**Benchtop circuit board mill**

**Who and why**
- Electronics labs, schools and repair shops want a prototype board the same day, without etching.
- Specialist dealers install and look after the machine, so wearing parts must change on the bench with hand tools.
- Volume: 100 a year.

**Work**
- Standard 305 x 229 mm copper-clad blanks, 0.8 to 1.6 mm thick, bowed by up to 0.5 mm, on a 2 mm backing sheet. The whole face must be reached.
- Isolation gaps of 0.3 mm in 35 µm copper, drilled holes, routed outlines.
- Cutting force up to 20 N; the tool stays within 0.05 mm of its path.
- Steps of 5 µm or finer; travel at 100 mm/s.
- Tool speed 10,000 to 50,000 rpm.
- Cutting depth set by hand to 0.02 mm.
- The raised tool clears hold-downs 15 mm above the table.
- The tool must not sink when power fails.

**Must fit**
- Tools with 3.175 mm shanks: cutters 36 mm long, drills 38 mm.
- Registration pins for a slot 9 mm wide and 5.5 mm deep, open at the front, along the whole working length.
- A vacuum cleaner with a 25 mm nozzle and an IEC 60320 plug, drawing up to 7.5 A, switched by the machine.
- USB and RS-232.

**Place and safety**
- A 600 mm deep lab bench, 500 mm of width, all travel included, hose and cables excluded.
- Under 30 kg, for two people to lift.
- 230 V, 225 W at work, without the cleaner.
- Indoors, runs of two hours; glass-fibre dust is drawn off at the tool, which stays in view.
- Emergency stop and earthing to IEC 60204-1.

**Maker**
- A small machine builder with its own machine shop and assembly benches. Foundries, moulders, sheet-metal and welding shops, heat treaters, platers, grinders, spring makers and board assemblers are within reach.

## Design

**What the copper asks for**

A 60° cutter with a 0.2 mm tip, 0.05 mm deep, cuts 0.2 + 2 × 0.05 × tan 30° = 0.26 mm wide. That leaves little of the 0.3 mm gap. If the tool followed a flat plane over a board bowed by 0.5 mm, the cut would widen by 0.58 mm. Depth must therefore be measured from the copper beside the cutter. Sideways, 20 N may move the tool by 0.05 mm.

**The board lies still**

A moving table that carries a 305 mm blank through 305 mm sweeps 610 mm, too much for a 600 mm bench. I fix the table and move a gantry along it, with a carriage across and a short vertical slide. From the head at the front stop to the beam cover at the rear one, this sweeps about 547 mm.

The gantry's legs stand outside the table and join below it through a 10 mm cross plate. The plate passes through side slots 14 mm high. Guides and screw lie under the table, away from the dust. Between a 3 mm floor and a deck is a 35 mm bay for the electrics.

The table is aluminium, 292 x 457 x 16 mm and 5.7 kg. In steel it would weigh 16.6 kg and take the 25 kg machine to 36 kg.

**Shafts sized by 20 N**

X and Y each run on two 16 mm hardened shafts. The Y shafts span 347 mm. With 20 N along the table and ends taken as simply supported, each takes 10 N and bends 10 × 347³ / (48 × 205,000 × 3,217) = 0.013 mm. The tool works 52 mm below them, and they are 85 mm apart, so tilt adds 0.020 mm. The total is 0.033 mm. With 12 mm shafts it would be 0.10 mm.

Each shaft carries a milled block with two ball bushings. The seats are 27.975 mm for 28 mm bushings, so they have no play in the block.

The left step block is 32 mm wide and the right one 19 mm, because the tool stands 4.5 mm right of the carriage's middle, and the home contact on the left takes 8 mm where the bumper on the right takes 3 mm. The tool reaches 126.5 mm left of centre and 127.5 mm right. With 19 mm on both sides it would reach only 113.5 mm left, and half a blank is 114.5 mm.

**Screws rather than belts**

A toothed belt on a 40 mm per turn pulley would step 40 / 2,000 = 20 µm. A 5.08 mm lead screw steps 2.54 µm. At 100 mm/s it turns at 1,180 rpm.

Half of the stepper's 0.9 N m holding torque, less 0.05 N m of nut drag, at 46 % efficiency gives 2π × 0.40 × 0.46 / 0.00508 ≈ 230 N. Gantry, carriage and head weigh about 9.5 kg. At 5 m/s² they need 48 N, and cutting adds 20 N. Spinning up rotor and screw takes 0.18 N m, or about 100 N of thrust. That leaves about 60 N for friction, and ball bushings need far less.

A preloaded angular contact pair holds one end of the screw, clamped by an M20 x 1 ring. The far end slides in its bearing as the frame warms. The acetal nut is sprung against backlash.

**A foot that measures from the copper**

A foot surrounds the cutter and rides on the board through an acetal ring. It hangs on two pins; one meets a micrometer spindle. With a 0.5 mm pitch and 50 marks, each mark is 0.01 mm.

A rigid Z nut could press the foot down with the motor's whole thrust. Instead the nut lifts the head by a cage and pushes it down through a spring of 0.91 N/mm, fitted 7 mm short. On a 1.6 mm board the ring lands 2.1 mm before the end of travel, so it presses with the head's 16 N plus 0.91 × 9.1 = 8 N. On a 0.8 mm board it lands 1.3 mm early, which still covers 0.5 mm of bow.

Without power, 16 N turns the screw with 16 × 5.08 / 2π = 13 N mm. The motor's detent is 12 N mm, and I estimate 6 to 10 N mm of thread friction.

**Reaching 60,000 rpm**

A motor in line with the tool would have to run at tool speed. I take a 35,000 rpm brushless motor beside the spindle and step up 12 to 7 with a 2 mm round belt, to 60,000 rpm. The spindle gets about 0.018 N m, or 0.018 / 0.007 = 2.6 N at the belt. Wedge grooves of 40° raise its grip. At the rim of a 3.175 mm cutter the same torque gives 0.018 / 0.0016 = 11 N; whether outlines need the full 20 N there, and so a stronger motor, has to be worked out.

The stainless body holds two hybrid ceramic 8 x 16 x 5 mm bearings, preloaded by a spring with about 25 N. A collet is drawn up through the hollow, hardened shaft by an M3 screw. At the front stop the spindle stands 7.5 mm ahead of the table, and tools go in and out from below.

**Making a hundred a year**

Patterns and dies would serve few pieces, so plates, blocks and clamps are milled from 6061-T6. Shaft seats in each end plate and upright are bored in one set-up with the screw's bearing or motor seat. Floor, deck, connector panel and beam cover are laser-cut 5052 sheet; only the cover is bent. Skirts are sawn from extruded angle. Spindle shaft and collet are turned with stock, hardened and ground. Motors, screws, bearings, bushings, micrometer, chain, drives and supply are bought.

**Wires, air and earth**

Three cables loop from the left rail to a bracket on the beam, then run through a chain lying on its side to the carriage. A fourth feeds the Y motor. A 19 mm bore hose arches from the foot to a block at the rear with a 25 mm socket for the cleaner.

Each axis homes on a sprung needle touching a gilt stud, with a hard stop 1.5 mm further on. The stop button opens the relay that feeds all four drives. Spare cable cores and a strap bond gantry, carriage and head.

**Building and servicing**

Electrics go on the floor first. Rear plate, deck, X shafts and gantry follow, then front plate and table. The beam is built on the legs; the head drops onto its rods, and the Z motor slides in from behind on its mount. The gantry is squared in the play of the X bushing blocks' screws, which a hex key tightens through holes in floor and deck.

For a new belt, the motor lifts in its slackened clamp. Tools change with a hex key and a 13 mm spanner; to change the collet, the foot's body comes off first.

**Check against the brief**

- Blank: met in travel, 305 x 254 mm; lengthways only the 10 mm kept for tool changes is to spare. Pin slot: met, 319 mm long.
- Gap of 0.3 mm: 0.26 mm calculated, to be tested.
- Holes: met, a 38 mm drill stands 2.2 mm out of the ring, 0.6 mm more than the thickest board.
- Outlines: met in depth; the cutting force is still to be worked out. A 36 mm cutter stands 0.2 mm out of the ring, so for a 1.6 mm board the foot must rise by more than 1.6 − 0.2 = 1.4 mm, since the cutter has to enter the backing sheet. It can rise 2 mm: its plate is 8 mm thick, and a recess in its body makes room for the spindle. Set 1.6 mm up, the cutter enters the sheet by 0.2 mm and the ring lands 0.5 mm before the end of travel. For drilling the foot must go back down, or a 38 mm drill can run 0.7 mm into the table.
- Path within 0.05 mm: to be tested. The Y shafts use 0.033 mm before X shafts, rods and joints count. Those shares must be added up first; if they pass 0.017 mm, the shafts must be thicker.
- Step: met, 2.54 µm. Travel speed: met by rating, 127 mm/s.
- Tool speed: to be tested. The motor's 35,000 rpm gives 60,000 at the spindle, whose bearings are rated for 75,000, but the belt then runs at 44 m/s; smooth running at 10,000 rpm is open too.
- Depth setting: met, 0.01 mm.
- Hold-downs: met, 20.5 mm clear with the foot at its lowest. While cutting, the foot reaches 72 mm left of the tool only 3.5 mm above the board, so clamps must stay out of its way. One on any edge of the blank would bar part of the face, most of all on the left; a hold that leaves the face free is still to be designed.
- Holding without power: to be tested; the margin rests on thread friction. If the head sinks, the Z motor needs a brake.
- Tools, cleaner and data sockets: met, with a 3.175 mm collet, a 25 mm hose socket, an IEC 60320 outlet, USB and RS-232. The cleaner's 7.5 A and the machine's 225 / 230 = 1 A stay below the 10 A fuse.
- Bench: met, about 547 x 466 mm. Of the width, 36 mm is the cable chain's bend, which stands out past the right upright when the carriage is at its right end. The cable loops stand out further left.
- Mass: met, 25 kg.
- 225 W: to be tested. With everything at its peak the supply gives 36 × 13.3 = 479 W, close to its 500 W.
- Two-hour runs: to be tested; the bay has slots but no fan.
- Dust and view: the foot is open at the front; suction to be tested. A clear pane must keep fingers off the cutter; its air gap belongs in that test.
- Emergency stop and earthing: fitted; conformity to be tested.
- Service with hand tools: met for belt, wear ring and collet; missed for the spindle's bearings, which are press fits and need a press. The spindle is therefore sold complete as a spare, dearer than two bearings; its way out past foot and table edge has to be tried. So does a change of the X and Y nuts, for which front plate or right upright must come off.

Belt and pulleys run without a guard, and the belt has no tensioner, so it is a wearing part. At 44 m/s they can tear a finger: a hinged guard must cover them, with a switch that cuts only the spindle drive, since it opens for every tool change and the axes must hold their place. Its weight eats into the hold without power. With its drive cut, the spindle still runs on for a while: this has to be timed, and if a hand can reach the belt before it stands, the guard must also lock. The machine relies on the backing sheet: on the bare table a 0.8 mm board would lie below the cutter's reach.

Guarding is missed: the model that follows still lacks guard, switch and pane. The guard's hinge and the switch's place and lead have to be worked out round spanner and hex key, and the pane's fixing with its air gap. All three hold up its release.

design.py (build123d, millimetres) builds the pieces and their assembly, and ends with product, the parts list, where each made piece names the folder of its shop programs. Its other words: bodies: what moves as one, the first standing still; joins: how the copies of a body hold; joints: a tree, each at 0 in the pose drawn; holds_by: the pair that keeps a setting, or hand, or load; stops: copies that meet at the end of a range; loops: pins that close a linkage; couples: gears, screws, belts and cables; followers: pushed along until they touch; springs: their two ends; cables: drawn only; order: each copy with the way it comes from, and how far; show: about six seconds of the product at work; limp: a chain's hinge; slings: cloth or cord fast to two bodies; in_place: wound, tied or threaded where it sits; yearly: how many are made in a year; spec: the ratings, loads, sizes and flows of such a product; drives: what moves each axis; tools: tool points with their payload; unit: two parts of one bought reducer or screw; tolerances: datums, sizes and fits that matter, by piece. Part 1 of 4:

FILE: design.py
"""Accurate circuit board mill: fixed table, travelling gantry, cross carriage, belt-driven spindle.

x runs across the table, y along it (the machine's X axis), z up. The head stands at the top of its travel.
"""
import math
from functools import cache

from build123d import *


# ------------------------------------------------------------------ travels
TOOL_CHANGE = 10  # X runs on past its 305 until the spindle stands 7.5 ahead of the table; there a tool goes straight in and out from below
X_RANGE, Y_RANGE, Z_TRAVEL = (-140 - TOOL_CHANGE, 165), (-160, 94), 22
OVERTRAVEL = 1.5  # from a home needle's first touch to the hard stop behind it
LEAD = 5.08  # 200 steps of 10 microsteps give 2.54 um
FOOT_UP, FOOT_DOWN, MICROMETER_PITCH = 2, 3, 0.5  # up for routing: a 36 cutter then goes through a 1.6 board into the backing sheet

# ------------------------------------------------------------------ base
PLATE, SHEET = 16, 3
TABLE_W, TABLE_L = 292, 457
SLOT_W, SLOT_DEPTH, SLOT_L = 9, 5.5, 319
FOOT_D, FOOT_H, FOOT_STUD, FOOT_X, FOOT_SLOT = 10, 6, 12, 132, 1.5
RELIEF_D, RELIEF_W = 4.6, 2  # behind an M6 stud
END_H = 102
RAIL_W, RAIL_H = 12, 35
SKIRT_H, SKIRT_FLANGE, SKIRT_WALL = 50, 20, 3
SHAFT_D, X_SHAFT_X, X_SHAFT_Z = 16, 114.5, 79
NAME_L, NAME_H, NAME_T, NAME_BEVEL, NAME_Y = 133, 25, 1.5, 1.2, 90.5
LAMP_Y, LAMP_PITCH, LAMP_THREAD = 183, 13, 6
SPAN = TABLE_L - 2 * PLATE
BAY_Z = FOOT_H + SHEET
DECK_Z = BAY_Z + RAIL_H
RAIL_Z = BAY_Z + RAIL_H / 2
RAIL_X = (TABLE_W - RAIL_W) / 2
TABLE_Z = BAY_Z + END_H
TOP_Z = TABLE_Z + PLATE
END_YS = (PLATE / 2, TABLE_L - PLATE / 2)
RAIL_SCREW_YS = [TABLE_L / 2 + 102 * k for k in range(-2, 3)]
GLAND_YS = (250, 272, 294, 316)  # cable entries in the left rail
ACCESS_D, ACCESS_Y = 6, 305  # holes for a 4 mm hex key in floor and deck; the row under the bushing blocks' screws
WINDOW_X, WINDOW_W = 66.5, 115  # two windows behind the connector panel
PANEL_W, PANEL_H, PANEL_T = 280, 38, 3
INLET_X, OUTLET_X, GROMMET_X, USB_X, SERIAL_X = -91, -34, 24, 60, 100
INLET_CUT, OUTLET_CUT, USB_CUT, SERIAL_CUT = (47, 27), (32, 25), (13, 12), (19, 11)  # IEC 60320 C14 and F, USB B, DE-9
INLET_EARS, OUTLET_EARS, USB_EARS, SERIAL_EARS = 55, 40, 26, 25
GROMMET_D, GROMMET_HOLES = 14, (-1.5, 3.5)
STOP_Y, STOP_THREAD, STOP_WALL, STOP_ROOM, STOP_DEPTH, STOP_PEG, STOP_PEG_AT = 42, 16, 4, 24, 20, 1.7, 10  # 16 mm stop button at the front left corner
HOSE_END_X, HOSE_END_Y, HOSE_BLOCK, HOSE_BLOCK_Z, HOSE_ARM_T = -222, 494, 40, 50, 12
HOSE_BLOCK_LEFT, HOSE_BLOCK_REAR, VACUUM_PORT, PORT_Y, PORT_Z, PORT_DEPTH = -25, 14, 25, -4, 14.5, 13

# Electrics on the floor: centre x, centre y
SUPPLY_AT, SUPPLY_SIZE = (62, 133), (81, 232, 31)
DRIVES_AT, DRIVE_SIZE = [(-85, 62 + 70 * k) for k in range(3)], 63.5
SPINDLE_DRIVE_AT, RELAY_AT, VACUUM_RELAY_AT, EARTH_AT = (-75, 355), (85, 285), (-15, 385), (-120, 395)
EARTH_WASHER_T, EARTH_NUT_T, EARTH_LUG_L, BOND_LUG_L = 0.5, 3.2, 12, 9  # the washer's teeth bite through the floor's paint
BOARD_AT, BOARD_W, BOARD_L, BOARD_T, BOARD_INSET, STANDOFF_D, STANDOFF_H = (75, 365), 100, 110, 1.6, 5, 4.2, 8
BOARD_HOLES = [(i * (BOARD_W / 2 - BOARD_INSET), j * (BOARD_L / 2 - BOARD_INSET)) for i in (-1, 1) for j in (-1, 1)]
BOARD_Z = FOOT_H + STANDOFF_H

# ------------------------------------------------------------------ guides and drives shared by X and Y
BUSHING_D, BUSHING_L = 28, 37  # LM16UU
BUSHING_PRESS = 0.025  # an N6 seat, so that the bushings have no play in their blocks
CIRCLIP_T, GROOVE_D, GROOVE_W = 1.2, 29.4, 1.3  # DIN 472, 28 bore
BLOCK_L, BLOCK_W, BLOCK_H, AXIS_H = 82, 44, 38, 20
MOTOR_W, MOTOR_L, MOTOR_HOLES, MOTOR_PILOT, MOTOR_SHAFT, MOTOR_SHAFT_L = 56.4, 51, 47.14, 38.1, 6.35, 24  # NEMA 23
HOUSING_W, HOUSING_L, SPIGOT_D, SPIGOT_L, CAVITY_D, SHOULDER_D = 38, 51, 30, 3, 23, 14
THRUST_BEARING, END_BEARING, SPINDLE_BEARING, SPINDLE_BALL = (6, 17, 6), (6, 19, 6), (8, 16, 5), 2
THRUST_AT, END_FLOAT = 31, 1  # the thrust pair's shoulder in its housing; the screw's far shoulder stands off its bearing
THRUST_END = THRUST_AT + 2 * THRUST_BEARING[2]
CAP_THREAD, CAP_PITCH, CAP_THREAD_L, CAP_NOSE, CAP_SLOT_W, CAP_SLOT_DEPTH = 20, 1, 5, 16.6, 3, 1.5  # the ring that clamps the thrust pair
CAP_TAPPED = CAP_THREAD_L + 1.5 * CAP_PITCH
COUPLING_D, COUPLING_L, COUPLING_AT, COUPLING_SCREWS_AT, FLAT = 19, 26, -3, (4, 18), 0.5
SCREW_D, SCREW_TAIL, LOCK_PITCH, LOCK_NUT_T = 9.5, 5, 0.75, 5.2  # journals and lock thread lie inside the 3/8 inch screw's root of 6.8
PLUG_W, PLUG_T, PLUG_IN, PLUG_OUT, PLUG_WALL = 12.3, 5.7, 5, 3, 1.5  # JST XH, four poles
SOCKET_H, SOCKET_AT = PLUG_IN + 1, 7  # a motor's socket: its height, and its middle from the motor's back
NUT_BLOCK_W, NUT_BLOCK_T, NUT_BLOCK_TOP, NUT_NOSE, NUT_NOSE_L = 40, 14, 14, 14, 12
HOME_GAP, BUSH_D, BUSH_THREAD, BUSH_STUD, STUD_D, STUD_HEAD, STUD_L = 8, 9, 6, 12, 3, 1, 5
PROBE_D, PROBE_L, PLUNGER_D, PLUNGER_OUT, PROBE_STROKE = 2, 28, 1.3, 4, 3
PROBE_TIP = HOME_GAP - STUD_HEAD
BUSH_FLANGE = PROBE_TIP - OVERTRAVEL
BUMPER_T, POST_D, POST_STUD, POST_X = 3, 12, 9, 70

# ------------------------------------------------------------------ gantry
THIN_PLATE = 10
LEG_X, LEG_Y, LEG_W = 156, 189, 89
CROSS_W = 79  # between the side slots
STEP_H, STEP_RIGHT, STEP_LEFT, STEP_END_Y = 19, 19, 32, 306
BEAM_Y, BEAM_Z, BEAM_W, BEAM_H, Y_SHAFT_GAP = 286, 180, 140, 58, 85
COVER_T, COVER_FRONT_H, COVER_SCREW_Z = 1.5, 48.5, 183
COVER_BREAK = 0.2  # on its cut edges
CLIP_Y, CLIP_Z, CLIP_W, CLIP_T, CLIP_BORE, CLIP_REACH = 242.5, 122, 9.5, 1.2, 4.8, 8  # grips the Y motor's 5 mm cable on the left step block
GANTRY_LUG_Y, GANTRY_LUG_Z = 270, 141  # the gantry's bonding terminal, on the left upright under the Y motor
CROSS_TOP = X_SHAFT_Z - AXIS_H
CROSS_Z = CROSS_TOP - THIN_PLATE
LEG_OUT = LEG_X + PLATE / 2
RIGHT_X, LEFT_X = LEG_OUT + STEP_RIGHT, -LEG_OUT - STEP_LEFT
UPRIGHT_XS = (RIGHT_X - PLATE / 2, LEFT_X + PLATE / 2)
BEAM_L, BEAM_MID = RIGHT_X - LEFT_X, (RIGHT_X + LEFT_X) / 2
Y_SPAN = BEAM_L - 2 * PLATE
BEAM_TOP = BEAM_Z + BEAM_H / 2
COVER_TOP = BEAM_TOP + COVER_T
Y_SHAFT_YS = (BEAM_Y - Y_SHAFT_GAP / 2, BEAM_Y + Y_SHAFT_GAP / 2)
POST_L = LEG_Y + X_RANGE[0] - PLATE - BUMPER_T

# Cable chain, lying on its side
LINK, LINK_H, LINK_T, LINK_BEND, CHAIN_RUNS = 20, 22.5, 15, 30, (6, 5, 4)
CHAIN_X, CHAIN_Y, CHAIN_RAIL_W, CHAIN_RAIL_END, CHAIN_TAB_HOLES = 17, 305, 16, 10, (17, 25)
CHAIN_FLOOR = COVER_TOP + THIN_PLATE
CHAIN_Z = CHAIN_FLOOR + LINK_H / 2
CHAIN_HEADINGS = [0] * CHAIN_RUNS[0] + [-LINK_BEND * (k + 1) for k in range(CHAIN_RUNS[1])] + [-180] * CHAIN_RUNS[2]
CHAIN_PINS = [(CHAIN_X + sum(LINK * math.cos(math.radians(a)) for a in CHAIN_HEADINGS[:k]),
               CHAIN_Y + sum(LINK * math.sin(math.radians(a)) for a in CHAIN_HEADINGS[:k]), CHAIN_Z) for k in range(len(CHAIN_HEADINGS) + 1)]
BRACKET_X, BRACKET_Y, BRACKET_W, BRACKET_H, BRACKET_WEB = -202, 245, 10, 31, 3
SMALL_GLANDS = [(257, 232), (257, 217.5), (274, 232)]  # y, z

# ------------------------------------------------------------------ carriage and head
# Head sizes count from the middle of the carriage, the head plate's front face and the head's underside.
HEAD_X, HEAD_Y, HEAD_Z = 29, 167, 182
HALF = BLOCK_L / 2
CARRIAGE_FRONT, CARRIAGE_REAR = 8, 184
SLIDE_FRONT, SLIDE_REAR, SLIDE_H, LAND_Y, LAND = THIN_PLATE, 31, 54, 24, 0.5
BACK_FRONT, BACK_REAR, BACK_TOP = 32, 44, 70
ROD_D, ROD_L, ROD_SEAT, ROD_X, ROD_Y, ROD_ROOM = 10, 87, 7, 26, 21, 10.6
Z_BUSHING_D, Z_BUSHING_L, Z_PRELOAD = 17, 26, 0.02  # KH1026; its thin shell follows the tight seat, so the balls run without play
FRONT = -38
HOLDER_LEFT, HOLDER_RIGHT, HOLDER_H, LIMITER_LEFT, LIMITER_H, SLIT = -12, 21, 32, -37, 51, 1
SPINDLE_X, SPINDLE_Y, SPINDLE_D = 4.5, -24.5, 20
DRIVE_X, DRIVE_Y, DRIVE_D, DRIVE_L, DRIVE_Z, DRIVE_SHAFT, DRIVE_BOSS_D, DRIVE_BOSS_H = 16.5, -1.5, 36, 68, 45, 5, 16, 1.5
CLAMP_H, CLAMP_FRONT, CLAMP_LEFT, CLAMP_SLIT_Y = 35, -22, -5, 1
HOLDER_SLIT_Y = -24
BELT_Z, BELT_D, SMALL_PULLEY_R, LARGE_PULLEY_R, PULLEY_TOP, PULLEY_SCREW_Z = 41.5, 2, 7, 12, 44.5, 36
WEDGE, WEDGE_DEPTH = 40, 1.3  # the belt's grooves: their angle, and their floor below the belt's middle
SPANNER, SPANNER_TOP = 13, 39  # flats on the spindle pulley's hub
PIN_X, MICROMETER_Y, GUIDE_Y, PIN_D, ANVIL_TOP, GUIDE_TOP, MICROMETER_STEM, STEM_L = -21, -27.5, -12, 6, 26, 68, 9.5, 10
SOLE_LEFT, SOLE_REAR, SOLE_PLATE_T, SOLE_BODY_T, SOLE_FLOOR, WINDOW = -68, 5, 8, 18, 3.5, 17
# At the end of Z the ring is 1.5 above the table, so on a 2 mm backing sheet it lands 1.3 earlier on a 0.8 board, and 2.1 on a 1.6 board.
RING_D, RING_T, RING_BORE, RING_BARB, RING_NOSE, AIR_SLOT, AIR_SLOT_DEPTH = 7, 3.5, 5, 7.25, 1.2, 2, 1.2
SOLE_SEAM = -FOOT_UP - SOLE_PLATE_T
SOLE_Z = SOLE_SEAM - SOLE_BODY_T
HOSE_X, HOSE_Y, HOSE_D, HOSE_ROOT, HOSE_BORE, HOSE_PITCH, HOSE_SOCKET = -54, -23, 25, 21, 19, 5, 14
HOSE_ARCH = [(-25, 144, 240), (-25, 144, 300), (-25, 146, 358), (-31, 156, 404), (-50, 186, 452), (-106, 268, 504),
             (-176, 365, 508), (-200, 419, 472), (-217, 455, 417), (-226, 483, 334), (-228, 495, 223)]
BODY_BOTTOM, NOSE_Z, NOSE_D, SHAFT_TOP, BODY_BORE, SPACER_BORE, SPACER_D = -9, -16, 10, 40, 13, 8.02, 10  # spindle inside
SLINGER_D, SLINGER_T, SLINGER_GAP, LOWER_BEARING_Z, RELIEF_Z, RELIEF = 16.6, 2, 0.2, -6.5, 24, 0.2
KEY_HOLE, DRAW_PLAY = 3.2, 0.3  # the draw screw's 2.5 key, and the room over its head
COLLET_D, COLLET_TOP, COLLET_PROUD, TAPER, TAPER_MOUTH, COLLET_SLIT, COLLET_SLIT_L = 5, 11, 1.5, 10, 7, 0.4, 14
SHANK, CUTTER_L, CUT_DEPTH = 3.175, 36, 0.2  # 1/8 inch tool shank; a 38 drill stands 2.2 out of the ring, which stops it in the backing sheet
TIP_Z = SOLE_Z - RING_T - CUT_DEPTH
COLLET_ROOM, COLLET_BORE_END, FLAT_L = COLLET_TOP + 2.5, TIP_Z + CUTTER_L, 4  # the shank butts on the end of the collet's bore
TAPER_L = (TAPER_MOUTH - COLLET_D) / 2 / math.tan(math.radians(TAPER))
# Z drive behind the back plate
Z_SCREW_X, Z_SCREW_Y, Z_SCREW_D, Z_SCREW_ROOM, Z_SOCKET_X = -32, 66, 6.35, 7.5, 8
Z_MOTOR_W, Z_MOTOR_L, Z_MOTOR_HOLES, Z_MOTOR_PILOT, Z_MOTOR_FACE, MOUNT_T = 42, 28, 31, 22, 58, 4  # NEMA 17
ARM_W, ARM_LEG, ARM_T, ARM_BOTTOM, ARM_TOP, TOE_X, TOE_TOP = 18, 11, 6, 45, 91, -11.5, 50
CAGE_L, CAGE_H, CAGE_ROOM, Z_NUT_FLANGE = 32, 20, 17, 4
Z_HOME_X, Z_HOME_Y, NEEDLE_PLUG_IN, NEEDLE_PLUG_OUT = -15.5, 38, 4, 4
INLINE_AT, INLINE_W, INLINE_T, INLINE_SOCKET_L, INLINE_L, INLINE_LEADS = (3.5, 63, 67), 13, 8.5, 17, 24, 6  # the spindle motor's connector
NUT_SPRING = dict(wire=0.9, outer=13, active_coils=4, free_length=20, fitted_length=CAGE_ROOM - Z_NUT_FLANGE)
WASHER_T = 0.8
FOOT_SPRING = dict(wire=0.9, outer=8.5, active_coils=7, free_length=25, fitted_length=GUIDE_TOP - LIMITER_H)
PRELOAD_SPRING = dict(wire=1.2, outer=15.6, active_coils=3, free_length=21, fitted_length=10)  # 26 N on the spindle's bearings

# ------------------------------------------------------------------ fits and threads
PRESS, PLASTIC_PRESS, RUNNING = 0.03, 0.08, 0.04  # on the shaft
RING_PRESS, JOURNAL_PRESS, SLIP = 0.01, 0.005, 0.01  # a bearing's M7 seat, k5 journal and g6 journal
PLUG_PRESS, CUFF_PRESS = 0.04, 0.4  # a plug, and the hose, in their sockets
LEAD_IN, DRILL_POINT, DOWEL_D = 0.5, 0.3, 5
DOWEL_SLOT_L, DOWEL_SLOT_W = 6, DOWEL_D + 2 * SLIP
PITCH = {3: 0.5, 4: 0.7, 5: 0.8, 6: 1}
CLEARANCE = {3: 3.4, 4: 4.5, 5: 5.5, 6: 6.6}
COUNTERBORE = {3: 6, 4: 7.5, 5: 9.5, 6: 11}
CAP, BUTTON, SUNK, GRUB = "ISO4762", "ISO7380", "ISO10642", "ISO4026"
SUNK_HEAD = 2.24
UP, DOWN, RIGHT, LEFT, AHEAD, BEHIND = (0, 0, 1), (0, 0, -1), (1, 0, 0), (-1, 0, 0), (0, -1, 0), (0, 1, 0)
ON, UNDER = (Align.CENTER, Align.CENTER, Align.MIN), (Align.CENTER, Align.CENTER, Align.MAX)


def facing(way, *points):
    """Places at these points whose z axis points that way."""
    return [Plane(origin=p, z_dir=way).location for p in points]


def along_y(x, y, z):
    return Plane(origin=(x, y, z), x_dir=RIGHT, z_dir=AHEAD).location


def along_x(x, y, z):
    return Plane(origin=(x, y, z), x_dir=BEHIND, z_dir=RIGHT).location


def square(side, z=0):
    return [(i * side / 2, j * side / 2, z) for i in (-1, 1) for j in (-1, 1)]


# ------------------------------------------------------------------ where the pieces stand
HERE = Location()
FLOOR, DECK, TABLE = (Pos(0, TABLE_L / 2, z) for z in (FOOT_H, DECK_Z, TABLE_Z))
FRONT_PLATE, REAR_PLATE = (Pos(0, y, BAY_Z) for y in END_YS)
LAMP_RAIL, GLAND_RAIL = (Pos(x, TABLE_L / 2, BAY_Z) for x in (RAIL_X, -RAIL_X))
SKIRTS = [Pos(TABLE_W / 2, TABLE_L / 2, TABLE_Z) * Rot(0, 180, 0), Pos(-TABLE_W / 2, TABLE_L / 2, TABLE_Z) * Rot(180, 0, 0)]
PANEL = Plane(origin=(0, TABLE_L, RAIL_Z), x_dir=RIGHT, z_dir=AHEAD).location * Pos(0, 0, -PANEL_T)
HOSE_ARM = Pos(HOSE_END_X, TABLE_L, HOSE_BLOCK_Z)
HOSE_HOLDER = Pos(HOSE_END_X, HOSE_END_Y, HOSE_BLOCK_Z)
CROSS_PLATE = Pos(0, LEG_Y, CROSS_Z)
LEGS = [Pos(x, LEG_Y, CROSS_TOP) for x in (LEG_X, -LEG_X)]
RIGHT_STEP, LEFT_STEP = Pos(LEG_OUT, LEG_Y, TOP_Z), Pos(LEFT_X, LEG_Y, TOP_Z)
X_DRIVE, X_END = along_y(0, TABLE_L - PLATE, X_SHAFT_Z), along_y(0, PLATE, X_SHAFT_Z)
Y_DRIVE, Y_END = along_x(LEFT_X + PLATE, BEAM_Y, BEAM_Z), along_x(RIGHT_X - PLATE, BEAM_Y, BEAM_Z)
DRIVES, ENDS = [X_DRIVE, Y_DRIVE], [X_END, Y_END]
BLOCKS = [*(along_y(x, LEG_Y + CROSS_W / 2, X_SHAFT_Z) for x in (X_SHAFT_X, -X_SHAFT_X)), *(along_x(HEAD_X, y, BEAM_Z) for y in Y_SHAFT_YS)]
NUTS = [along_y(0, LEG_Y + 19, X_SHAFT_Z), along_x(HEAD_X + 19, BEAM_Y, BEAM_Z)]
COVER = Pos(BEAM_MID, BEAM_Y, BEAM_TOP)
CHAIN_RAIL = Pos(BRACKET_X + BRACKET_W, CHAIN_Y, COVER_TOP)
BRACKET = Pos(BRACKET_X, BRACKET_Y, COVER_TOP)
CHAIN_LINKS = [Pos(p) * Rot(0, 0, a) for p, a in zip(CHAIN_PINS, CHAIN_HEADINGS)]
CHAIN_START, CHAIN_FINISH = Pos(CHAIN_PINS[0]), Pos(CHAIN_PINS[-1]) * Rot(0, 0, 180)
HEAD = Pos(HEAD_X, HEAD_Y, HEAD_Z)
SPINDLE, SPINDLE_MOTOR = HEAD * Pos(SPINDLE_X, SPINDLE_Y), HEAD * Pos(DRIVE_X, DRIVE_Y)
Z_MOTOR, CAGE = HEAD * Pos(Z_SCREW_X, Z_SCREW_Y, Z_MOTOR_FACE), HEAD * Pos(Z_SCREW_X, Z_SCREW_Y, ARM_TOP) * Rot(0, 0, 90)
MICROMETER = HEAD * Pos(PIN_X, MICROMETER_Y, LIMITER_H)
SLEEVE_WAY, SLEEVE_L = (-0.88, -0.41, -0.24), 15  # ties the spindle motor's two cables together
SLEEVE = Plane(origin=(115, 194, 286), x_dir=Vector(UP).cross(Vector(SLEEVE_WAY)), z_dir=SLEEVE_WAY).location
HOSE = HEAD * Pos(HOSE_X, HOSE_Y, SOLE_SEAM)
RODS = [HEAD * Pos(x, ROD_Y, -Z_TRAVEL - ROD_SEAT) for x in (-ROD_X, ROD_X)]
# Home contacts: the face that carries the needle, and the stud that it meets at the end of travel
CARRIAGE_MID_Z = HEAD_Z - Z_TRAVEL - THIN_PLATE / 2
HOME_WAYS = (AHEAD, RIGHT, DOWN)
HOME_SPOTS = ((40, TABLE_L - PLATE, CROSS_Z + THIN_PLATE / 2), (LEFT_X + PLATE, 252, CARRIAGE_MID_Z), (HEAD_X + Z_HOME_X, HEAD_Y + Z_HOME_Y, HEAD_Z + TOE_TOP + HOME_GAP))
HOMES = [facing(way, spot)[0] for way, spot in zip(HOME_WAYS, HOME_SPOTS)]
STUDS = [home * Pos(0, 0, HOME_GAP + away) * Rot(180, 0, 0) for home, away in zip(HOMES, (X_RANGE[1], -Y_RANGE[0], 0))]
FEET = [Pos(x, y, FOOT_H) for y in END_YS for x in (-FOOT_X, 0, FOOT_X)]
POSTS = facing(BEHIND, *((x, PLATE, CROSS_Z + THIN_PLATE / 2) for x in (-POST_X, POST_X)))
BUMPERS = facing(RIGHT, *((RIGHT_X - PLATE, y, CARRIAGE_MID_Z + 3) for y in (226, 300)))
LAMPS = facing(RIGHT, *((TABLE_W / 2, LAMP_Y + k * LAMP_PITCH, RAIL_Z) for k in (-1, 0, 1)))
GLANDS = facing(LEFT, *((-TABLE_W / 2, y, RAIL_Z) for y in GLAND_YS))
BRACKET_GLANDS = facing(LEFT, *((BRACKET_X, y, z) for y, z in SMALL_GLANDS))
STOP_BUTTON = Plane(origin=(-TABLE_W / 2, STOP_Y, RAIL_Z), x_dir=UP, z_dir=LEFT).location
CLIP = Plane(origin=(LEFT_X, CLIP_Y, CLIP_Z), x_dir=DOWN, z_dir=LEFT).location
# The mouth of each stepper's socket, as its motor sees it
STEPPER_SOCKET = Plane(origin=(0, -MOTOR_W / 2 - SOCKET_H, SOCKET_AT - MOTOR_L), x_dir=RIGHT, z_dir=AHEAD).location
Z_MOTOR_SOCKET = Plane(origin=(Z_SOCKET_X, Z_MOTOR_W / 2 + SOCKET_H, SOCKET_AT - Z_MOTOR_L), x_dir=RIGHT, z_dir=BEHIND).location
MOTOR_PLUGS = [*(drive * Pos(0, 0, -PLATE) * STEPPER_SOCKET for drive in DRIVES), Z_MOTOR * Z_MOTOR_SOCKET]
NEEDLE_PLUGS = [home * Pos(0, 0, PROBE_TIP - PROBE_L) for home in HOMES]
INLINE = HEAD * Pos(INLINE_AT)
EARTH_STUD = Pos(*EARTH_AT, BAY_Z)
EARTH_LUGS = [EARTH_STUD * Pos(0, 0, EARTH_WASHER_T + EARTH_NUT_T + (k + 1) * WASHER_T) * Rot(0, 0, -90 * k) for k in (0, 1)]
BOND_LUGS = [HEAD * along_x(-HALF - WASHER_T, 9, 80) * Rot(0, 180, 0), HEAD * Pos(-3.5, 49.5, Z_MOTOR_FACE + MOUNT_T + WASHER_T) * Rot(0, 0, -90),
             Plane(origin=(LEFT_X - WASHER_T, GANTRY_LUG_Y, GANTRY_LUG_Z), x_dir=UP, z_dir=LEFT).location]
STANDOFFS = [Pos(BOARD_AT[0] + x, BOARD_AT[1] + y, FOOT_H) for x, y in BOARD_HOLES]


# ------------------------------------------------------------------ features
def at(place, spots):
    """These spots of the machine, as the piece that stands at place sees them."""
    return Locations(*(place.inverse() * spot for spot in spots))


def spun(profile):
    """The solid of an outline of (radius, z) about the z axis."""
    corners = [p for p, before in zip(profile, [None, *profile]) if p != before]
    return Solid.revolve(Face(Wire.make_polygon([(r, 0, z) for r, z in corners])), 360, Axis.Z)


def hole(*profile):
    """A round hole down from z = 0 at each current location, by (diameter, depth) along its wall."""
    add(spun([(0, -profile[0][1]), *((d / 2, -depth) for d, depth in profile), (0, -profile[-1][1])]), mode=Mode.SUBTRACT)


def plain(d, depth):
    hole((d, 0), (d, depth))


def drilled(d, depth):
    hole((d, 0), (d, depth), (0, depth + DRILL_POINT * d))


def tapped(size, reach):
    """A blind thread for a screw that goes in by reach."""
    thread, core = reach + 2 * PITCH[size], size - PITCH[size]
    hole((size, 0), (size, thread), (core, thread), (core, thread + 2 * PITCH[size]), (0, thread + 2 * PITCH[size] + DRILL_POINT * core))


def reamed(d, depth):
    """A blind dowel hole."""
    hole((d, 0), (d, depth), (d - 0.2, depth), (d - 0.2, depth + 1), (0, depth + 1 + DRILL_POINT * (d - 0.2)))


def seat(d, depth, through=False):
    """A bored seat with a lead-in; one that goes through has a lead-in at each end."""
    far = [(d, depth - LEAD_IN), (d + 2 * LEAD_IN, depth)] if through else [(d, depth)]
    hole((d + 2 * LEAD_IN, 0), (d, LEAD_IN), *far)


def slab(x0, x1, y0, y1, z0, z1, mode=Mode.ADD):
    with Locations((x0, y0, z0)):
        Box(x1 - x0, y1 - y0, z1 - z0, align=Align.MIN, mode=mode)


def turned(*profile):
    """A round piece from its outline of (diameter, z)."""
    with BuildSketch(Plane.XZ) as half:
        Polygon(*((d / 2, z) for d, z in profile), align=None)
    revolve(half.sketch, Axis.Z)


def tube(bore, outer, z0, z1):
    with BuildPart() as piece:
        turned((bore, z0), (outer, z0), (outer, z1), (bore, z1))
    return piece.part


def hexagon(flats, z0, z1, mode=Mode.ADD):
    with BuildSketch(Plane.XY.offset(z0)) as outline:
        RegularPolygon(flats / 2, 6, major_radius=False)
    extrude(outline.sketch, z1 - z0, mode=mode)


def corners(sketch, *points):
    """The sketch's vertices nearest to these points."""
    return [min(sketch.vertices(), key=lambda v: math.dist((v.X, v.Y), p)) for p in points]


# ------------------------------------------------------------------ fasteners
@cache
def make_screw(kind, d, length):
    tip = 0.6 * PITCH[d]
    shank = [(0, -length), (d - 2 * tip, -length), (d, tip - length)]
    with BuildPart() as screw:
        if kind == CAP:
            head, top, key = {3: 5.5, 4: 7, 5: 8.5, 6: 10}[d], d, {3: 2.5, 4: 3, 5: 4, 6: 5}[d]
            turned(*shank, (d, 0), (head, 0), (head, 0.9 * d), (head - 0.2 * d, top), (0, top))
        elif kind == BUTTON:
            head, top, key = 1.9 * d, 0.55 * d, {3: 2, 4: 2.5}[d]
            with BuildSketch(Plane.XZ):
                with BuildLine():
                    Polyline((0.4 * d, top), (0, top), *((w / 2, z) for w, z in shank), (d / 2, 0), (head / 2, 0), (head / 2, 0.08 * d))
                    RadiusArc((head / 2, 0.08 * d), (0.4 * d, top), -1.1 * d)
                make_face()
            revolve(axis=Axis.Z)
        elif kind == SUNK:
            top, key = 0, {3: 2, 4: 2.5}[d]
            turned(*shank, (d, (1 - SUNK_HEAD) * d / 2), (SUNK_HEAD * d, 0), (0, 0))
        else:
            top, key = 0, d / 2
            turned(*shank, (d, 0), (0, 0))
        hexagon(key, top - 0.4 * d, top, Mode.SUBTRACT)
    return screw.part


@cache
def make_dowel(length):
    with BuildPart() as dowel:
        Cylinder(DOWEL_D / 2, length, align=ON)
        chamfer(dowel.edges().filter_by(GeomType.CIRCLE), 0.5)
    return dowel.part


class Screws:
    """A pattern of screws. spots lie on the face that they enter; grip is the thickness passed, sink the counterbore's depth."""

    def __init__(self, kind, size, length, grip, spots, sink=0, frames=(HERE,)):
        self.kind, self.size, self.length, self.grip, self.sink, self.own = kind, size, length, grip, sink, spots
        self.spots = [frame * spot for frame in frames for spot in spots]
        self.reach = length + sink - grip
        self.bought = f"{kind} M{size}x{length}"

    def seen(self, place, down=0):
        """The spots for the piece that stands at place; without a place, for a piece in the pattern's own frame."""
        return at(place or HERE, [spot * Pos(0, 0, -down) for spot in (self.spots if place else self.own)])

    def clear(self, place=None):
        d, head = CLEARANCE[self.size], SUNK_HEAD * self.size
        with self.seen(place):
            if self.kind == SUNK:
                hole((head, 0), (d, (head - d) / 2), (d, self.grip))
            elif self.sink:
                hole((COUNTERBORE[self.size], 0), (COUNTERBORE[self.size], self.sink), (d, self.sink), (d, self.grip))
            else:
                plain(d, self.grip)

    def tap(self, place=None, through=0):
        with self.seen(place, self.grip):
            plain(self.size, through) if through else tapped(self.size, self.reach)

    def threads(self, place=None):
        """The tapped holes of a bought unit."""
        spots = [(place or HERE).inverse() * spot for spot in (self.spots if place else self.own)]
        return [thread(spot, self.size, PITCH[self.size], -self.grip, -self.grip - self.reach - 1.5) for spot in spots]

    def copies(self):
        return [spot * Pos(0, 0, -self.sink) * make_screw(self.kind, self.size, self.length) for spot in self.spots]


def point(place, x=0, y=0, z=0):
    return [round(v, 3) for v in (place * Pos(x, y, z)).position]


def thread(place, d, pitch, z0, z1, male=False):
    return {"male": male, "d": d, "pitch": pitch, "from": point(place, z=z0), "to": point(place, z=z1)}


def set_screws(size, length, wall, spots, frames=(HERE,)):
    """Set screws whose tips stand wall below the spots."""
    return Screws(GRUB, size, length, 0, spots, wall - length, frames)


def under_floor(*points):
    return facing(DOWN, *((x, y, -SHEET) for x, y in points))


RAIL_SPOTS = [(x, y) for x in (RAIL_X, -RAIL_X) for y in RAIL_SCREW_YS]
SUPPLY, SPINDLE_DRIVE, RELAY, VACUUM_RELAY = (Pos(x, y, BAY_Z) for x, y in (SUPPLY_AT, SPINDLE_DRIVE_AT, RELAY_AT, VACUUM_RELAY_AT))
STEPPER_DRIVES = [Pos(x, y, BAY_Z) for x, y in DRIVES_AT]
SOCKETS = [(INLET_X, INLET_CUT, INLET_EARS), (OUTLET_X, OUTLET_CUT, OUTLET_EARS), (USB_X, USB_CUT, USB_EARS), (SERIAL_X, SERIAL_CUT, SERIAL_EARS)]
SOCKET_FLANGE = 3
STEP_YS, LEG_SCREW_YS, UPRIGHT_SCREW_YS = (203, 268), (203, 264), (232, 290)
STEP_Z = TOP_Z - STEP_H
CARRIAGE_Z = -Z_TRAVEL - THIN_PLATE
CLAMP_TOP = SLIDE_H + CLAMP_H
MOUNT_WALL, MOUNT_RIGHT, MOUNT_RIB = Z_SCREW_X + Z_MOTOR_W / 2 + 2, 33, 11
MOUNT_XS, ARM_X, LIMITER_X = (4.5, 27.5), -35.5, -30.5

# All set screws, the lock nuts, the bearing caps and the screws of carriage and head go in with thread locker; the draw screw doesn't.
TABLE_SCREWS = Screws(CAP, 5, 20, PLATE, facing(UP, *((k * FOOT_X / 3, y, TOP_Z) for y in END_YS for k in (-3, -1, 1, 3))), 6)
SKIRT_SCREWS = Screws(BUTTON, 4, 10, SKIRT_WALL, facing(UP, *((SKIRT_FLANGE / 2, y, SKIRT_WALL) for y in (-170, 0, 170))), frames=SKIRTS)
FLOOR_SCREWS = Screws(SUNK, 3, 10, SHEET, facing(DOWN, *((x, y, FOOT_H) for x, y in RAIL_SPOTS)))
DECK_SCREWS = Screws(SUNK, 3, 10, SHEET, facing(UP, *((x, y, DECK_Z + SHEET) for x, y in RAIL_SPOTS)))
SUPPLY_SCREWS = Screws(BUTTON, 4, 6, SHEET, under_floor(*((x, y) for x in (-25, 25) for y in (-75, 75))), frames=[SUPPLY])  # its maker allows 3 deep
DRIVE_SCREWS = Screws(BUTTON, 3, 6, SHEET, under_floor((-22, -28), (22, 28)), frames=STEPPER_DRIVES)
SPINDLE_DRIVE_SCREWS = Screws(BUTTON, 3, 6, SHEET, under_floor((-30, -18), (30, 18)), frames=[SPINDLE_DRIVE])
RELAY_SCREWS = Screws(BUTTON, 3, 6, SHEET, under_floor((-22, 0), (22, 0)), frames=[RELAY])
VACUUM_RELAY_SCREWS = Screws(BUTTON, 3, 6, SHEET, under_floor((0, -24), (0, 24)), frames=[VACUUM_RELAY])
EARTH_SCREW = Screws(BUTTON, 4, 12, 0, facing(DOWN, (*EARTH_AT, FOOT_H)))
BOARD_SCREWS = Screws(BUTTON, 3, 6, BOARD_T, [s * Pos(0, 0, STANDOFF_H + BOARD_T) for s in STANDOFFS])
PANEL_SCREWS = Screws(BUTTON, 3, 8, PANEL_T, facing(BEHIND, *((x, TABLE_L + PANEL_T, 36) for x in (-FOOT_X, 0, FOOT_X))))
SOCKET_SCREWS = Screws(BUTTON, 3, 6, SOCKET_FLANGE, facing(BEHIND, *((x + k * ears / 2, TABLE_L + PANEL_T + SOCKET_FLANGE, RAIL_Z) for x, _, ears in SOCKETS for k in (-1, 1))))
HOSE_ARM_SCREWS = Screws(CAP, 5, 20, HOSE_ARM_T, facing(BEHIND, *((-137, TABLE_L + HOSE_ARM_T, HOSE_BLOCK_Z + z) for z in (9, 31))))
HOSE_BLOCK_SCREWS = Screws(CAP, 5, 20, HOSE_ARM_T, facing(AHEAD, *((HOSE_END_X + x, TABLE_L, HOSE_BLOCK_Z + HOSE_BLOCK - HOSE_SOCKET / 2) for x in (-12, 12))))
CUFF_SCREW = set_screws(4, 12, -HOSE_BLOCK_LEFT - HOSE_ROOT / 2, facing(LEFT, (HOSE_BLOCK_LEFT, 0, HOSE_BLOCK - HOSE_SOCKET / 2)), [HOSE_HOLDER])
SHAFT_SCREWS = [set_screws(6, 16, TABLE_Z - X_SHAFT_Z - SHAFT_D / 2, facing(UP, *((x, y, TABLE_Z) for y in END_YS for x in (X_SHAFT_X, -X_SHAFT_X)))),
                set_screws(6, 16, (BEAM_H - SHAFT_D) / 2, facing(UP, *((x, y, BEAM_TOP) for x in UPRIGHT_XS for y in Y_SHAFT_YS)))]
# The gantry is squared to X in the play of the bushing blocks' screws, which are tightened last.
BLOCK_SCREWS = Screws(CAP, 5, 16, THIN_PLATE, facing(AHEAD, *((x, -AXIS_H - THIN_PLATE, z) for x in (-17, 17) for z in (-30, 30))), 5.5, BLOCKS)
NUT_BLOCK_SCREWS = Screws(CAP, 5, 16, THIN_PLATE, facing(AHEAD, *((x, -AXIS_H - THIN_PLATE, -NUT_BLOCK_T / 2) for x in (-13, 13))), 5.5, NUTS)
# A key reaches the X blocks' screws from below, one row after the other as the gantry passes over; the nut block's are tightened at the front stop.
ACCESS_HOLES = [*(Pos(spot.position.X, ACCESS_Y) for spot in BLOCK_SCREWS.spots[:8:2]),
                *(Pos(spot.position.X, spot.position.Y + X_RANGE[0]) for spot in NUT_BLOCK_SCREWS.spots[:2])]
NUT_SET_SCREWS = set_screws(3, 6, NUT_BLOCK_TOP - NUT_NOSE / 2, facing(BEHIND, (0, NUT_BLOCK_TOP, -NUT_BLOCK_T / 2)), NUTS)
HOUSING_SCREWS = Screws(CAP, 4, 55, HOUSING_L, facing(UP, *square(28, HOUSING_L)), 4, DRIVES)
MOTOR_FLANGE = 5
MOTOR_SCREWS = Screws(CAP, 5, 16, MOTOR_FLANGE, facing(DOWN, *square(MOTOR_HOLES, -PLATE - MOTOR_FLANGE)), frames=DRIVES)
COUPLING_SCREWS = Screws(GRUB, 4, 5, 0, facing(BEHIND, *((0, d / 2 - FLAT + 5, z) for d, z in zip((MOTOR_SHAFT, SCREW_TAIL), COUPLING_SCREWS_AT))), frames=DRIVES)
LEG_SCREWS = Screws(CAP, 6, 16, THIN_PLATE, facing(DOWN, *((x, y, CROSS_Z) for x in (LEG_X, -LEG_X) for y in LEG_SCREW_YS)), 6.5)
RIGHT_STEP_SCREWS = Screws(CAP, 6, 25, STEP_RIGHT, facing(RIGHT, *((RIGHT_X, y, TOP_Z - STEP_H / 2) for y in STEP_YS)), 6.5)
LEFT_STEP_SCREWS = Screws(CAP, 6, 40, STEP_LEFT, facing(LEFT, *((LEFT_X, y, TOP_Z - STEP_H / 2) for y in STEP_YS)), 6.5)
UPRIGHT_SCREWS = Screws(CAP, 6, 25, STEP_H, facing(DOWN, *((x, y, STEP_Z) for x in UPRIGHT_XS for y in UPRIGHT_SCREW_YS)), 6.5)
COVER_SCREWS = Screws(BUTTON, 4, 8, COVER_T, [spot for way, k in ((AHEAD, -1), (BEHIND, 1))
                                              for spot in facing(way, *((x, BEAM_Y + k * (BEAM_W / 2 + COVER_T), COVER_SCREW_Z) for x in UPRIGHT_XS))])
CHAIN_RAIL_SCREWS = Screws(BUTTON, 4, 8, COVER_T, facing(DOWN, *((x, CHAIN_Y, BEAM_TOP) for x in (-165, -95, -25))))
BRACKET_SCREWS = Screws(CAP, 3, 16, BRACKET_W, facing(LEFT, *((BRACKET_X, CHAIN_Y + y, COVER_TOP + THIN_PLATE / 2) for y in (-4, 4))))
CHAIN_CHEEK = 3
CHAIN_SCREWS = Screws(BUTTON, 3, 8, CHAIN_CHEEK, [end * Pos(k * x, 0, CHAIN_CHEEK - LINK_H / 2) for end, k in ((CHAIN_START, -1), (CHAIN_FINISH, 1)) for x in CHAIN_TAB_HOLES])
BACK_PLATE_SCREWS = Screws(CAP, 5, 16, THIN_PLATE, facing(DOWN, *((x, (BACK_FRONT + BACK_REAR) / 2, CARRIAGE_Z) for x in (-31, 0, 31))), 5.5, [HEAD])
ROD_SCREWS = Screws(SUNK, 4, 12, THIN_PLATE - ROD_SEAT, facing(DOWN, (0, 0, ROD_SEAT - THIN_PLATE)), frames=RODS)
MOUNT_SCREWS = Screws(CAP, 4, 16, MOUNT_RIB, facing(BEHIND, *((x, BACK_REAR + MOUNT_RIB, 54) for x in MOUNT_XS)), 4.2, [HEAD])
Z_MOTOR_SCREWS = Screws(SUNK, 3, 8, MOUNT_T, facing(UP, *square(Z_MOTOR_HOLES, MOUNT_T)), frames=[Z_MOTOR])
ARM_SCREWS = Screws(CAP, 4, 16, ARM_LEG, facing(BEHIND, *((ARM_X, SLIDE_REAR + ARM_LEG, z) for z in (66, 75.5))), 4.2, [HEAD])
CAGE_SCREWS = Screws(CAP, 3, 25, CAGE_H, facing(UP, (0, -12.5, CAGE_H), (0, 12.5, CAGE_H)), frames=[CAGE])
HEAD_PLATE_SCREWS = Screws(CAP, 3, 12, THIN_PLATE, facing(AHEAD, (37, 0, 5), (37, 0, 31.5), (-15.5, 0, 8), (-15.5, 0, 31.5)), 3.5, [HEAD])
HOLDER_SCREWS = Screws(CAP, 4, 12, THIN_PLATE, facing(BEHIND, (-3, THIN_PLATE, 17), (13, THIN_PLATE, 17)), 4.5, [HEAD])
LIMITER_SCREWS = Screws(CAP, 4, 40, -FRONT, facing(AHEAD, (LIMITER_X, FRONT, 9), (LIMITER_X, FRONT, 42)), 5, [HEAD])
MOTOR_BLOCK_SCREWS = Screws(CAP, 4, 40, CLAMP_H, facing(UP, (-5, ROD_Y, CLAMP_TOP), (36.5, 26, CLAMP_TOP)), 4.5, [HEAD])
HOLDER_CLAMP_SCREW = Screws(CAP, 3, 20, HOLDER_SLIT_Y + SLIT - FRONT, facing(AHEAD, (17, FRONT, HOLDER_H / 2)), 3.5, [HEAD])
MOTOR_CLAMP_SCREW = Screws(CAP, 3, 25, CLAMP_SLIT_Y + SLIT - CLAMP_FRONT, facing(AHEAD, (37, CLAMP_FRONT, SLIDE_H + CLAMP_H / 2)), 6, [HEAD])
SOLE_SCREWS = Screws(CAP, 3, 20, SOLE_BODY_T, facing(DOWN, *((x, -5, SOLE_Z) for x in (-60, -34, 13))), 3.5, [HEAD])
MICROMETER_SCREW = set_screws(3, 5, MICROMETER_Y - FRONT - MICROMETER_STEM / 2, facing(AHEAD, (PIN_X, FRONT, LIMITER_H - STEM_L / 2)), [HEAD])
HOSE_SCREW = set_screws(3, 4, HOSE_Y - FRONT - HOSE_ROOT / 2, facing(AHEAD, (HOSE_X, FRONT, SOLE_SEAM + SOLE_PLATE_T / 2)), [HEAD])
SMALL_HUB, LARGE_HUB = 15, 16
SPINDLE_PULLEY_SCREWS = set_screws(3, 4, (SMALL_HUB - SPINDLE_BEARING[0]) / 2 + FLAT, [*facing(RIGHT, (SMALL_HUB / 2, 0, PULLEY_SCREW_Z)), *facing(LEFT, (-SMALL_HUB / 2, 0, PULLEY_SCREW_Z))], [SPINDLE])
MOTOR_PULLEY_SCREWS = set_screws(3, 5, (LARGE_HUB - DRIVE_SHAFT) / 2 + FLAT,  # one on the flat, one opposite for balance
                                 [*facing(RIGHT, (LARGE_HUB / 2, 0, PULLEY_SCREW_Z)), *facing(LEFT, (-LARGE_HUB / 2 - FLAT, 0, PULLEY_SCREW_Z))], [SPINDLE_MOTOR])
DRAW_SCREW = Screws(CAP, 3, 35, SHAFT_TOP - COLLET_TOP, facing(UP, (0, 0, SHAFT_TOP)), frames=[SPINDLE])
SPRING_SCREW = Screws(BUTTON, 3, 6, WASHER_T, facing(UP, (PIN_X, GUIDE_Y, GUIDE_TOP + WASHER_T)), frames=[HEAD])
BOND_SCREWS = Screws(BUTTON, 3, 6, WASHER_T, BOND_LUGS)
CLIP_SCREW = Screws(BUTTON, 3, 8, 2 * CLIP_T, [CLIP * Pos(0, 0, 2 * CLIP_T)])

# Dowels stand half in each piece; z points into the upper one
DOWEL_L, LONG_DOWEL_L, HOLDER_DOWEL_L = 12, 28, 20
TABLE_DOWELS = [Pos(k * 2 * FOOT_X / 3, y, TABLE_Z) for k, y in zip((-1, 1), END_YS)]
LEG_DOWELS = [Pos(x, LEG_Y + LEG_W / 2, CROSS_TOP) for x in (LEG_X, -LEG_X)]
BLOCK_DOWEL = [HEAD * Pos(8, 25, SLIDE_H)]
STEP_DOWELS = [spot for way, x in ((LEFT, LEG_OUT), (RIGHT, -LEG_OUT)) for spot in facing(way, *((x, y, TOP_Z - STEP_H / 2) for y in (215, 258)))]
MOUNT_DOWELS = [HEAD * spot for spot in facing(BEHIND, *((x, BACK_REAR, 45) for x in MOUNT_XS))]
ARM_DOWELS = [HEAD * spot for spot in facing(BEHIND, *((ARM_X, SLIDE_REAR, z) for z in (58.5, 84)))]
LIMITER_DOWELS = [HEAD * spot for spot in facing(BEHIND, *((LIMITER_X, 0, z) for z in (17, 34)))]
DOWELS = TABLE_DOWELS + LEG_DOWELS + BLOCK_DOWEL + STEP_DOWELS + MOUNT_DOWELS + ARM_DOWELS + LIMITER_DOWELS
HOLDER_DOWELS = [HEAD * spot for spot in facing(BEHIND, (-6, 0, 6), (12, 0, 26))]  # through the head plate into the slide: they set the spindle plumb
HOLDER_DOWEL_END = (HOLDER_DOWEL_L - THIN_PLATE) / 2
UPRIGHT_DOWELS = [Pos(x, 250, TOP_Z) for x in UPRIGHT_XS]


def dowel_holes(place, dowels, upper, depth=DOWEL_L / 2):
    with at(place, [spot * Rot(180 * upper, 0, 0) for spot in dowels]):
        reamed(DOWEL_D, depth + 0.5 * upper)


def dowel_bores(place, dowels, thickness):
    """Dowel holes right through the upper piece."""
    with at(place, [spot * Rot(180, 0, 0) for spot in dowels]):
        plain(DOWEL_D, thickness)


def dowel_slot(place, pair, upper, depth=DOWEL_L / 2 + 0.5):
    """The second dowel of a pair stands in a slot that points at the first: it sets the angle, and leaves their distance free."""
    first, second = (Plane(place.inverse() * spot) for spot in pair)
    with BuildSketch(Plane(origin=second.origin, x_dir=second.origin - first.origin, z_dir=second.z_dir)) as outline:
        SlotOverall(DOWEL_SLOT_L, DOWEL_SLOT_W)
    extrude(outline.sketch, depth if upper else -depth, mode=Mode.SUBTRACT)


def motor_seat(place, drive):
    """What an end plate needs for a motor outside and a bearing housing inside."""
    with at(place, [drive]):
        seat(SPIGOT_D, PLATE)
    with at(place, [drive * Pos(0, 0, -PLATE) * Rot(180, 0, 0)]):
        seat(MOTOR_PILOT, 2)
    HOUSING_SCREWS.tap(place)
    MOTOR_SCREWS.tap(place, PLATE)
    with at(place, HOMES):
        plain(BUSH_THREAD, PLATE)


def end_bearing_seat(place, end):
    """The pocket of a lead screw's far bearing, with a relief under its inner ring."""
    _, outer, width = END_BEARING
    with at(place, [end * Rot(180, 0, 0)]):
        seat(outer - RING_PRESS, width)
        plain(14, width + 1.5)


def access_holes(place):
    """The hex key's way through a sheet, between the electrics."""
    with at(place, [spot * Pos(0, 0, place.position.Z + SHEET) for spot in ACCESS_HOLES]):
        plain(ACCESS_D, SHEET)


def stud_hole(place):
    with at(place, STUDS):
        reamed(STUD_D, STUD_L + 0.5)


# ================================================================== base
def make_table():
    with BuildPart() as table:
        Box(TABLE_W, TABLE_L, PLATE, align=ON)
        with BuildSketch(Plane.XY.offset(PLATE)):
            with Locations((0, -TABLE_L / 2)):
                SlotOverall(2 * SLOT_L, SLOT_W, rotation=90)
        extrude(amount=-SLOT_DEPTH, mode=Mode.SUBTRACT)
        TABLE_SCREWS.clear(TABLE)
        SKIRT_SCREWS.tap(TABLE)
        dowel_holes(TABLE, TABLE_DOWELS, True)
        with SHAFT_SCREWS[0].seen(TABLE, -PLATE):  # a hex key reaches the shafts' set screws
            plain(4.8, PLATE)
    return table.part

def end_plate(place):
    Box(TABLE_W, PLATE, END_H, align=ON)
    with Locations(*facing(AHEAD, *((x, -PLATE / 2, X_SHAFT_Z - BAY_Z) for x in (-X_SHAFT_X, X_SHAFT_X)))):
        seat(SHAFT_D, PLATE, through=True)
    SHAFT_SCREWS[0].tap(place, TABLE_Z - X_SHAFT_Z)
    TABLE_SCREWS.tap(place)
    dowel_holes(place, TABLE_DOWELS, False)
    with at(place, [foot * Pos(0, 0, SHEET) * Rot(180, 0, 0) for foot in FEET]):
        tapped(6, FOOT_STUD - SHEET)


def make_front_plate():
    with BuildPart() as plate:
        end_plate(FRONT_PLATE)
        end_bearing_seat(FRONT_PLATE, X_END)
        with at(FRONT_PLATE, POSTS):
            tapped(6, POST_STUD)
    return plate.part


def make_rear_plate():
    with BuildPart() as plate:
        end_plate(REAR_PLATE)
        with BuildSketch(Plane.XZ):
            with Locations((-WINDOW_X, 0), (WINDOW_X, 0)):
                RectangleRounded(WINDOW_W, 2 * RAIL_H, 5.5)
        extrude(amount=PLATE, both=True, mode=Mode.SUBTRACT)
        motor_seat(REAR_PLATE, X_DRIVE)
        PANEL_SCREWS.tap(REAR_PLATE)
        HOSE_ARM_SCREWS.tap(REAR_PLATE, PLATE)
    return plate.part


def make_floor():
    with BuildPart() as floor:
        with BuildSketch():
            Rectangle(TABLE_W, TABLE_L)
            with Locations((-25, -100), (-10, 65)):  # air comes in beside the drives
                with GridLocations(1, 12, 1, 10):
                    SlotOverall(30, 4, mode=Mode.SUBTRACT)
        extrude(amount=SHEET)
        for screws in (FLOOR_SCREWS, SUPPLY_SCREWS, DRIVE_SCREWS, SPINDLE_DRIVE_SCREWS, RELAY_SCREWS, VACUUM_RELAY_SCREWS):
            screws.clear(FLOOR)
        EARTH_SCREW.tap(FLOOR, SHEET)
        with at(FLOOR, [foot * Pos(0, 0, SHEET) for foot in FEET]):
            plain(CLEARANCE[6], SHEET)
        with at(FLOOR, [spot * Pos(0, 0, SHEET) for spot in STANDOFFS]):
            plain(STANDOFF_D, SHEET)
        access_holes(FLOOR)
    return floor.part


def make_deck():
    with BuildPart() as deck:
        with BuildSketch():
            Rectangle(TABLE_W, SPAN - 0.4)
        extrude(amount=SHEET)
        DECK_SCREWS.clear(DECK)
        access_holes(DECK)
    return deck.part


def side_rail(place):
    Box(RAIL_W, SPAN, RAIL_H, align=ON)
    FLOOR_SCREWS.tap(place)
    DECK_SCREWS.tap(place)


def make_lamp_rail():
    with BuildPart() as rail:
        side_rail(LAMP_RAIL)
        with at(LAMP_RAIL, LAMPS):  # M6 x 0.5
            plain(LAMP_THREAD, RAIL_W)
    return rail.part


def make_gland_rail():
    with BuildPart() as rail:
        side_rail(GLAND_RAIL)
        with at(GLAND_RAIL, GLANDS):  # M12 x 1.5
            plain(12, RAIL_W)
        with at(GLAND_RAIL, [STOP_BUTTON * Pos(0, 0, -RAIL_W) * Rot(180, 0, 0)]):  # the stop button's 16.2 panel hole, with room for its nut
            plain(STOP_THREAD + 0.2, RAIL_W)
            plain(STOP_ROOM, RAIL_W - STOP_WALL)
        with at(GLAND_RAIL, [STOP_BUTTON * Pos(STOP_PEG_AT, 0)]):  # its peg keeps it from turning
            plain(STOP_PEG + 0.1, STOP_WALL)
    return rail.part


def make_skirt():
    with BuildPart() as skirt:
        slab(0, SKIRT_WALL, -SPAN / 2 + 0.2, SPAN / 2 - 0.2, 0, SKIRT_H)
        slab(0, SKIRT_FLANGE, -SPAN / 2 + 0.2, SPAN / 2 - 0.2, 0, SKIRT_WALL)
        SKIRT_SCREWS.clear()
    return skirt.part


def make_connector_panel():
    with BuildPart() as panel:
        with BuildSketch():
            with Locations((0, (PANEL_H - RAIL_H) / 2)):
                RectangleRounded(PANEL_W, PANEL_H, 2)
            for x, cut, _ in SOCKETS:
                with Locations((x, 0)):
                    RectangleRounded(cut[0] + 0.4, cut[1] + 0.4, 1, mode=Mode.SUBTRACT)
            with Locations((GROMMET_X, 0)):
                Circle(GROMMET_D / 2, mode=Mode.SUBTRACT)
            with Locations(((USB_X + SERIAL_X) / 2, 12.5), ((USB_X + SERIAL_X) / 2, -12.5)):  # warm air leaves here
                with GridLocations(26, 1, 3, 1):
                    SlotOverall(20, 3, mode=Mode.SUBTRACT)
        extrude(amount=PANEL_T)
        PANEL_SCREWS.clear(PANEL)
        SOCKET_SCREWS.tap(PANEL, PANEL_T)
    return panel.part


def make_nameplate():
    with BuildPart() as plate:
        Box(NAME_L, NAME_H, NAME_T, align=ON)
        chamfer(plate.edges().group_by(Axis.Z)[-1], NAME_BEVEL)
    return plate.part


def stud_end(length):
    """An M6 stud along -z, with its relief groove."""
    return (0, -length), (RELIEF_D, -length), (6, 0.7 - length), (6, -RELIEF_W), (RELIEF_D, -RELIEF_W), (RELIEF_D, 0)


def make_foot():
    with BuildPart() as foot:
        turned(*stud_end(FOOT_STUD), (FOOT_D, 0), (FOOT_D, FOOT_H - 0.8), (FOOT_D - 1.6, FOOT_H), (0, FOOT_H))
        with Locations((0, 0, FOOT_H)):  # screwdriver slot
            Box(FOOT_D, FOOT_SLOT, FOOT_SLOT, align=UNDER, mode=Mode.SUBTRACT)
    return foot.part


def make_stop_post():
    with BuildPart() as post:
        turned(*stud_end(POST_STUD), (POST_D, 0), (POST_D, POST_L - 1), (POST_D - 2, POST_L), (0, POST_L))
    return post.part


def guide_shaft(length):
    with BuildPart() as shaft:
        Cylinder(SHAFT_D / 2, length, align=ON)
        chamfer(shaft.edges().filter_by(GeomType.CIRCLE), LEAD_IN)
    return shaft.part


def make_x_shaft():
    return guide_shaft(TABLE_L)


def make_y_shaft():
    return guide_shaft(BEAM_L)


def make_hose_arm():
    with BuildPart() as arm:
        slab(HOSE_BLOCK_LEFT, -HOSE_END_X - 128, 0, HOSE_ARM_T, 0, HOSE_BLOCK)
        HOSE_ARM_SCREWS.clear(HOSE_ARM)
        HOSE_BLOCK_SCREWS.clear(HOSE_ARM)
    return arm.part


def make_hose_block():
    with BuildPart() as block:
        slab(HOSE_BLOCK_LEFT, HOSE_BLOCK / 2, TABLE_L + HOSE_ARM_T - HOSE_END_Y, HOSE_BLOCK_REAR, 0, HOSE_BLOCK)
        with Locations((0, 0, HOSE_BLOCK)):
            seat(HOSE_ROOT, HOSE_SOCKET)
            plain(HOSE_BORE - 1, HOSE_BLOCK - 4)
        with Locations(*facing(LEFT, (HOSE_BLOCK_LEFT, PORT_Y, PORT_Z))):  # takes the vacuum cleaner's 25 mm nozzle
            seat(VACUUM_PORT, PORT_DEPTH)
            plain(HOSE_BORE - 1, -HOSE_BLOCK_LEFT)
        HOSE_BLOCK_SCREWS.tap(HOSE_HOLDER)
        CUFF_SCREW.tap(HOSE_HOLDER, -HOSE_BLOCK_LEFT)
    return block.part


def make_controller_board():
    with BuildPart() as board:
        with BuildSketch():
            Rectangle(BOARD_W, BOARD_L)
            with Locations(*BOARD_HOLES):
                Circle(1.6, mode=Mode.SUBTRACT)
        extrude(amount=BOARD_T)
    return board.part


# ================================================================== pieces shared by X and Y; z runs along the axis, y is up
def make_bushing_block():
    with BuildPart() as block:
        slab(-BLOCK_W / 2, BLOCK_W / 2, -AXIS_H, BLOCK_H - AXIS_H, -BLOCK_L / 2, BLOCK_L / 2)
        with Locations((0, 0, BLOCK_L / 2)):
            seat(BUSHING_D - BUSHING_PRESS, BLOCK_L, through=True)
        with Locations((0, 0, BUSHING_L + GROOVE_W), (0, 0, -BUSHING_L)):
            plain(GROOVE_D, GROOVE_W)
        BLOCK_SCREWS.tap()
    return block.part


def make_nut_block():
    with BuildPart() as block:
        slab(-NUT_BLOCK_W / 2, NUT_BLOCK_W / 2, -AXIS_H, NUT_BLOCK_TOP, -NUT_BLOCK_T, 0)
        chamfer(block.edges().filter_by(Axis.Z).group_by(Axis.Y)[-1], 8)
        plain(NUT_NOSE, NUT_BLOCK_T)  # M14 x 1
        NUT_BLOCK_SCREWS.tap()
        NUT_SET_SCREWS.tap(through=NUT_BLOCK_TOP)
    return block.part
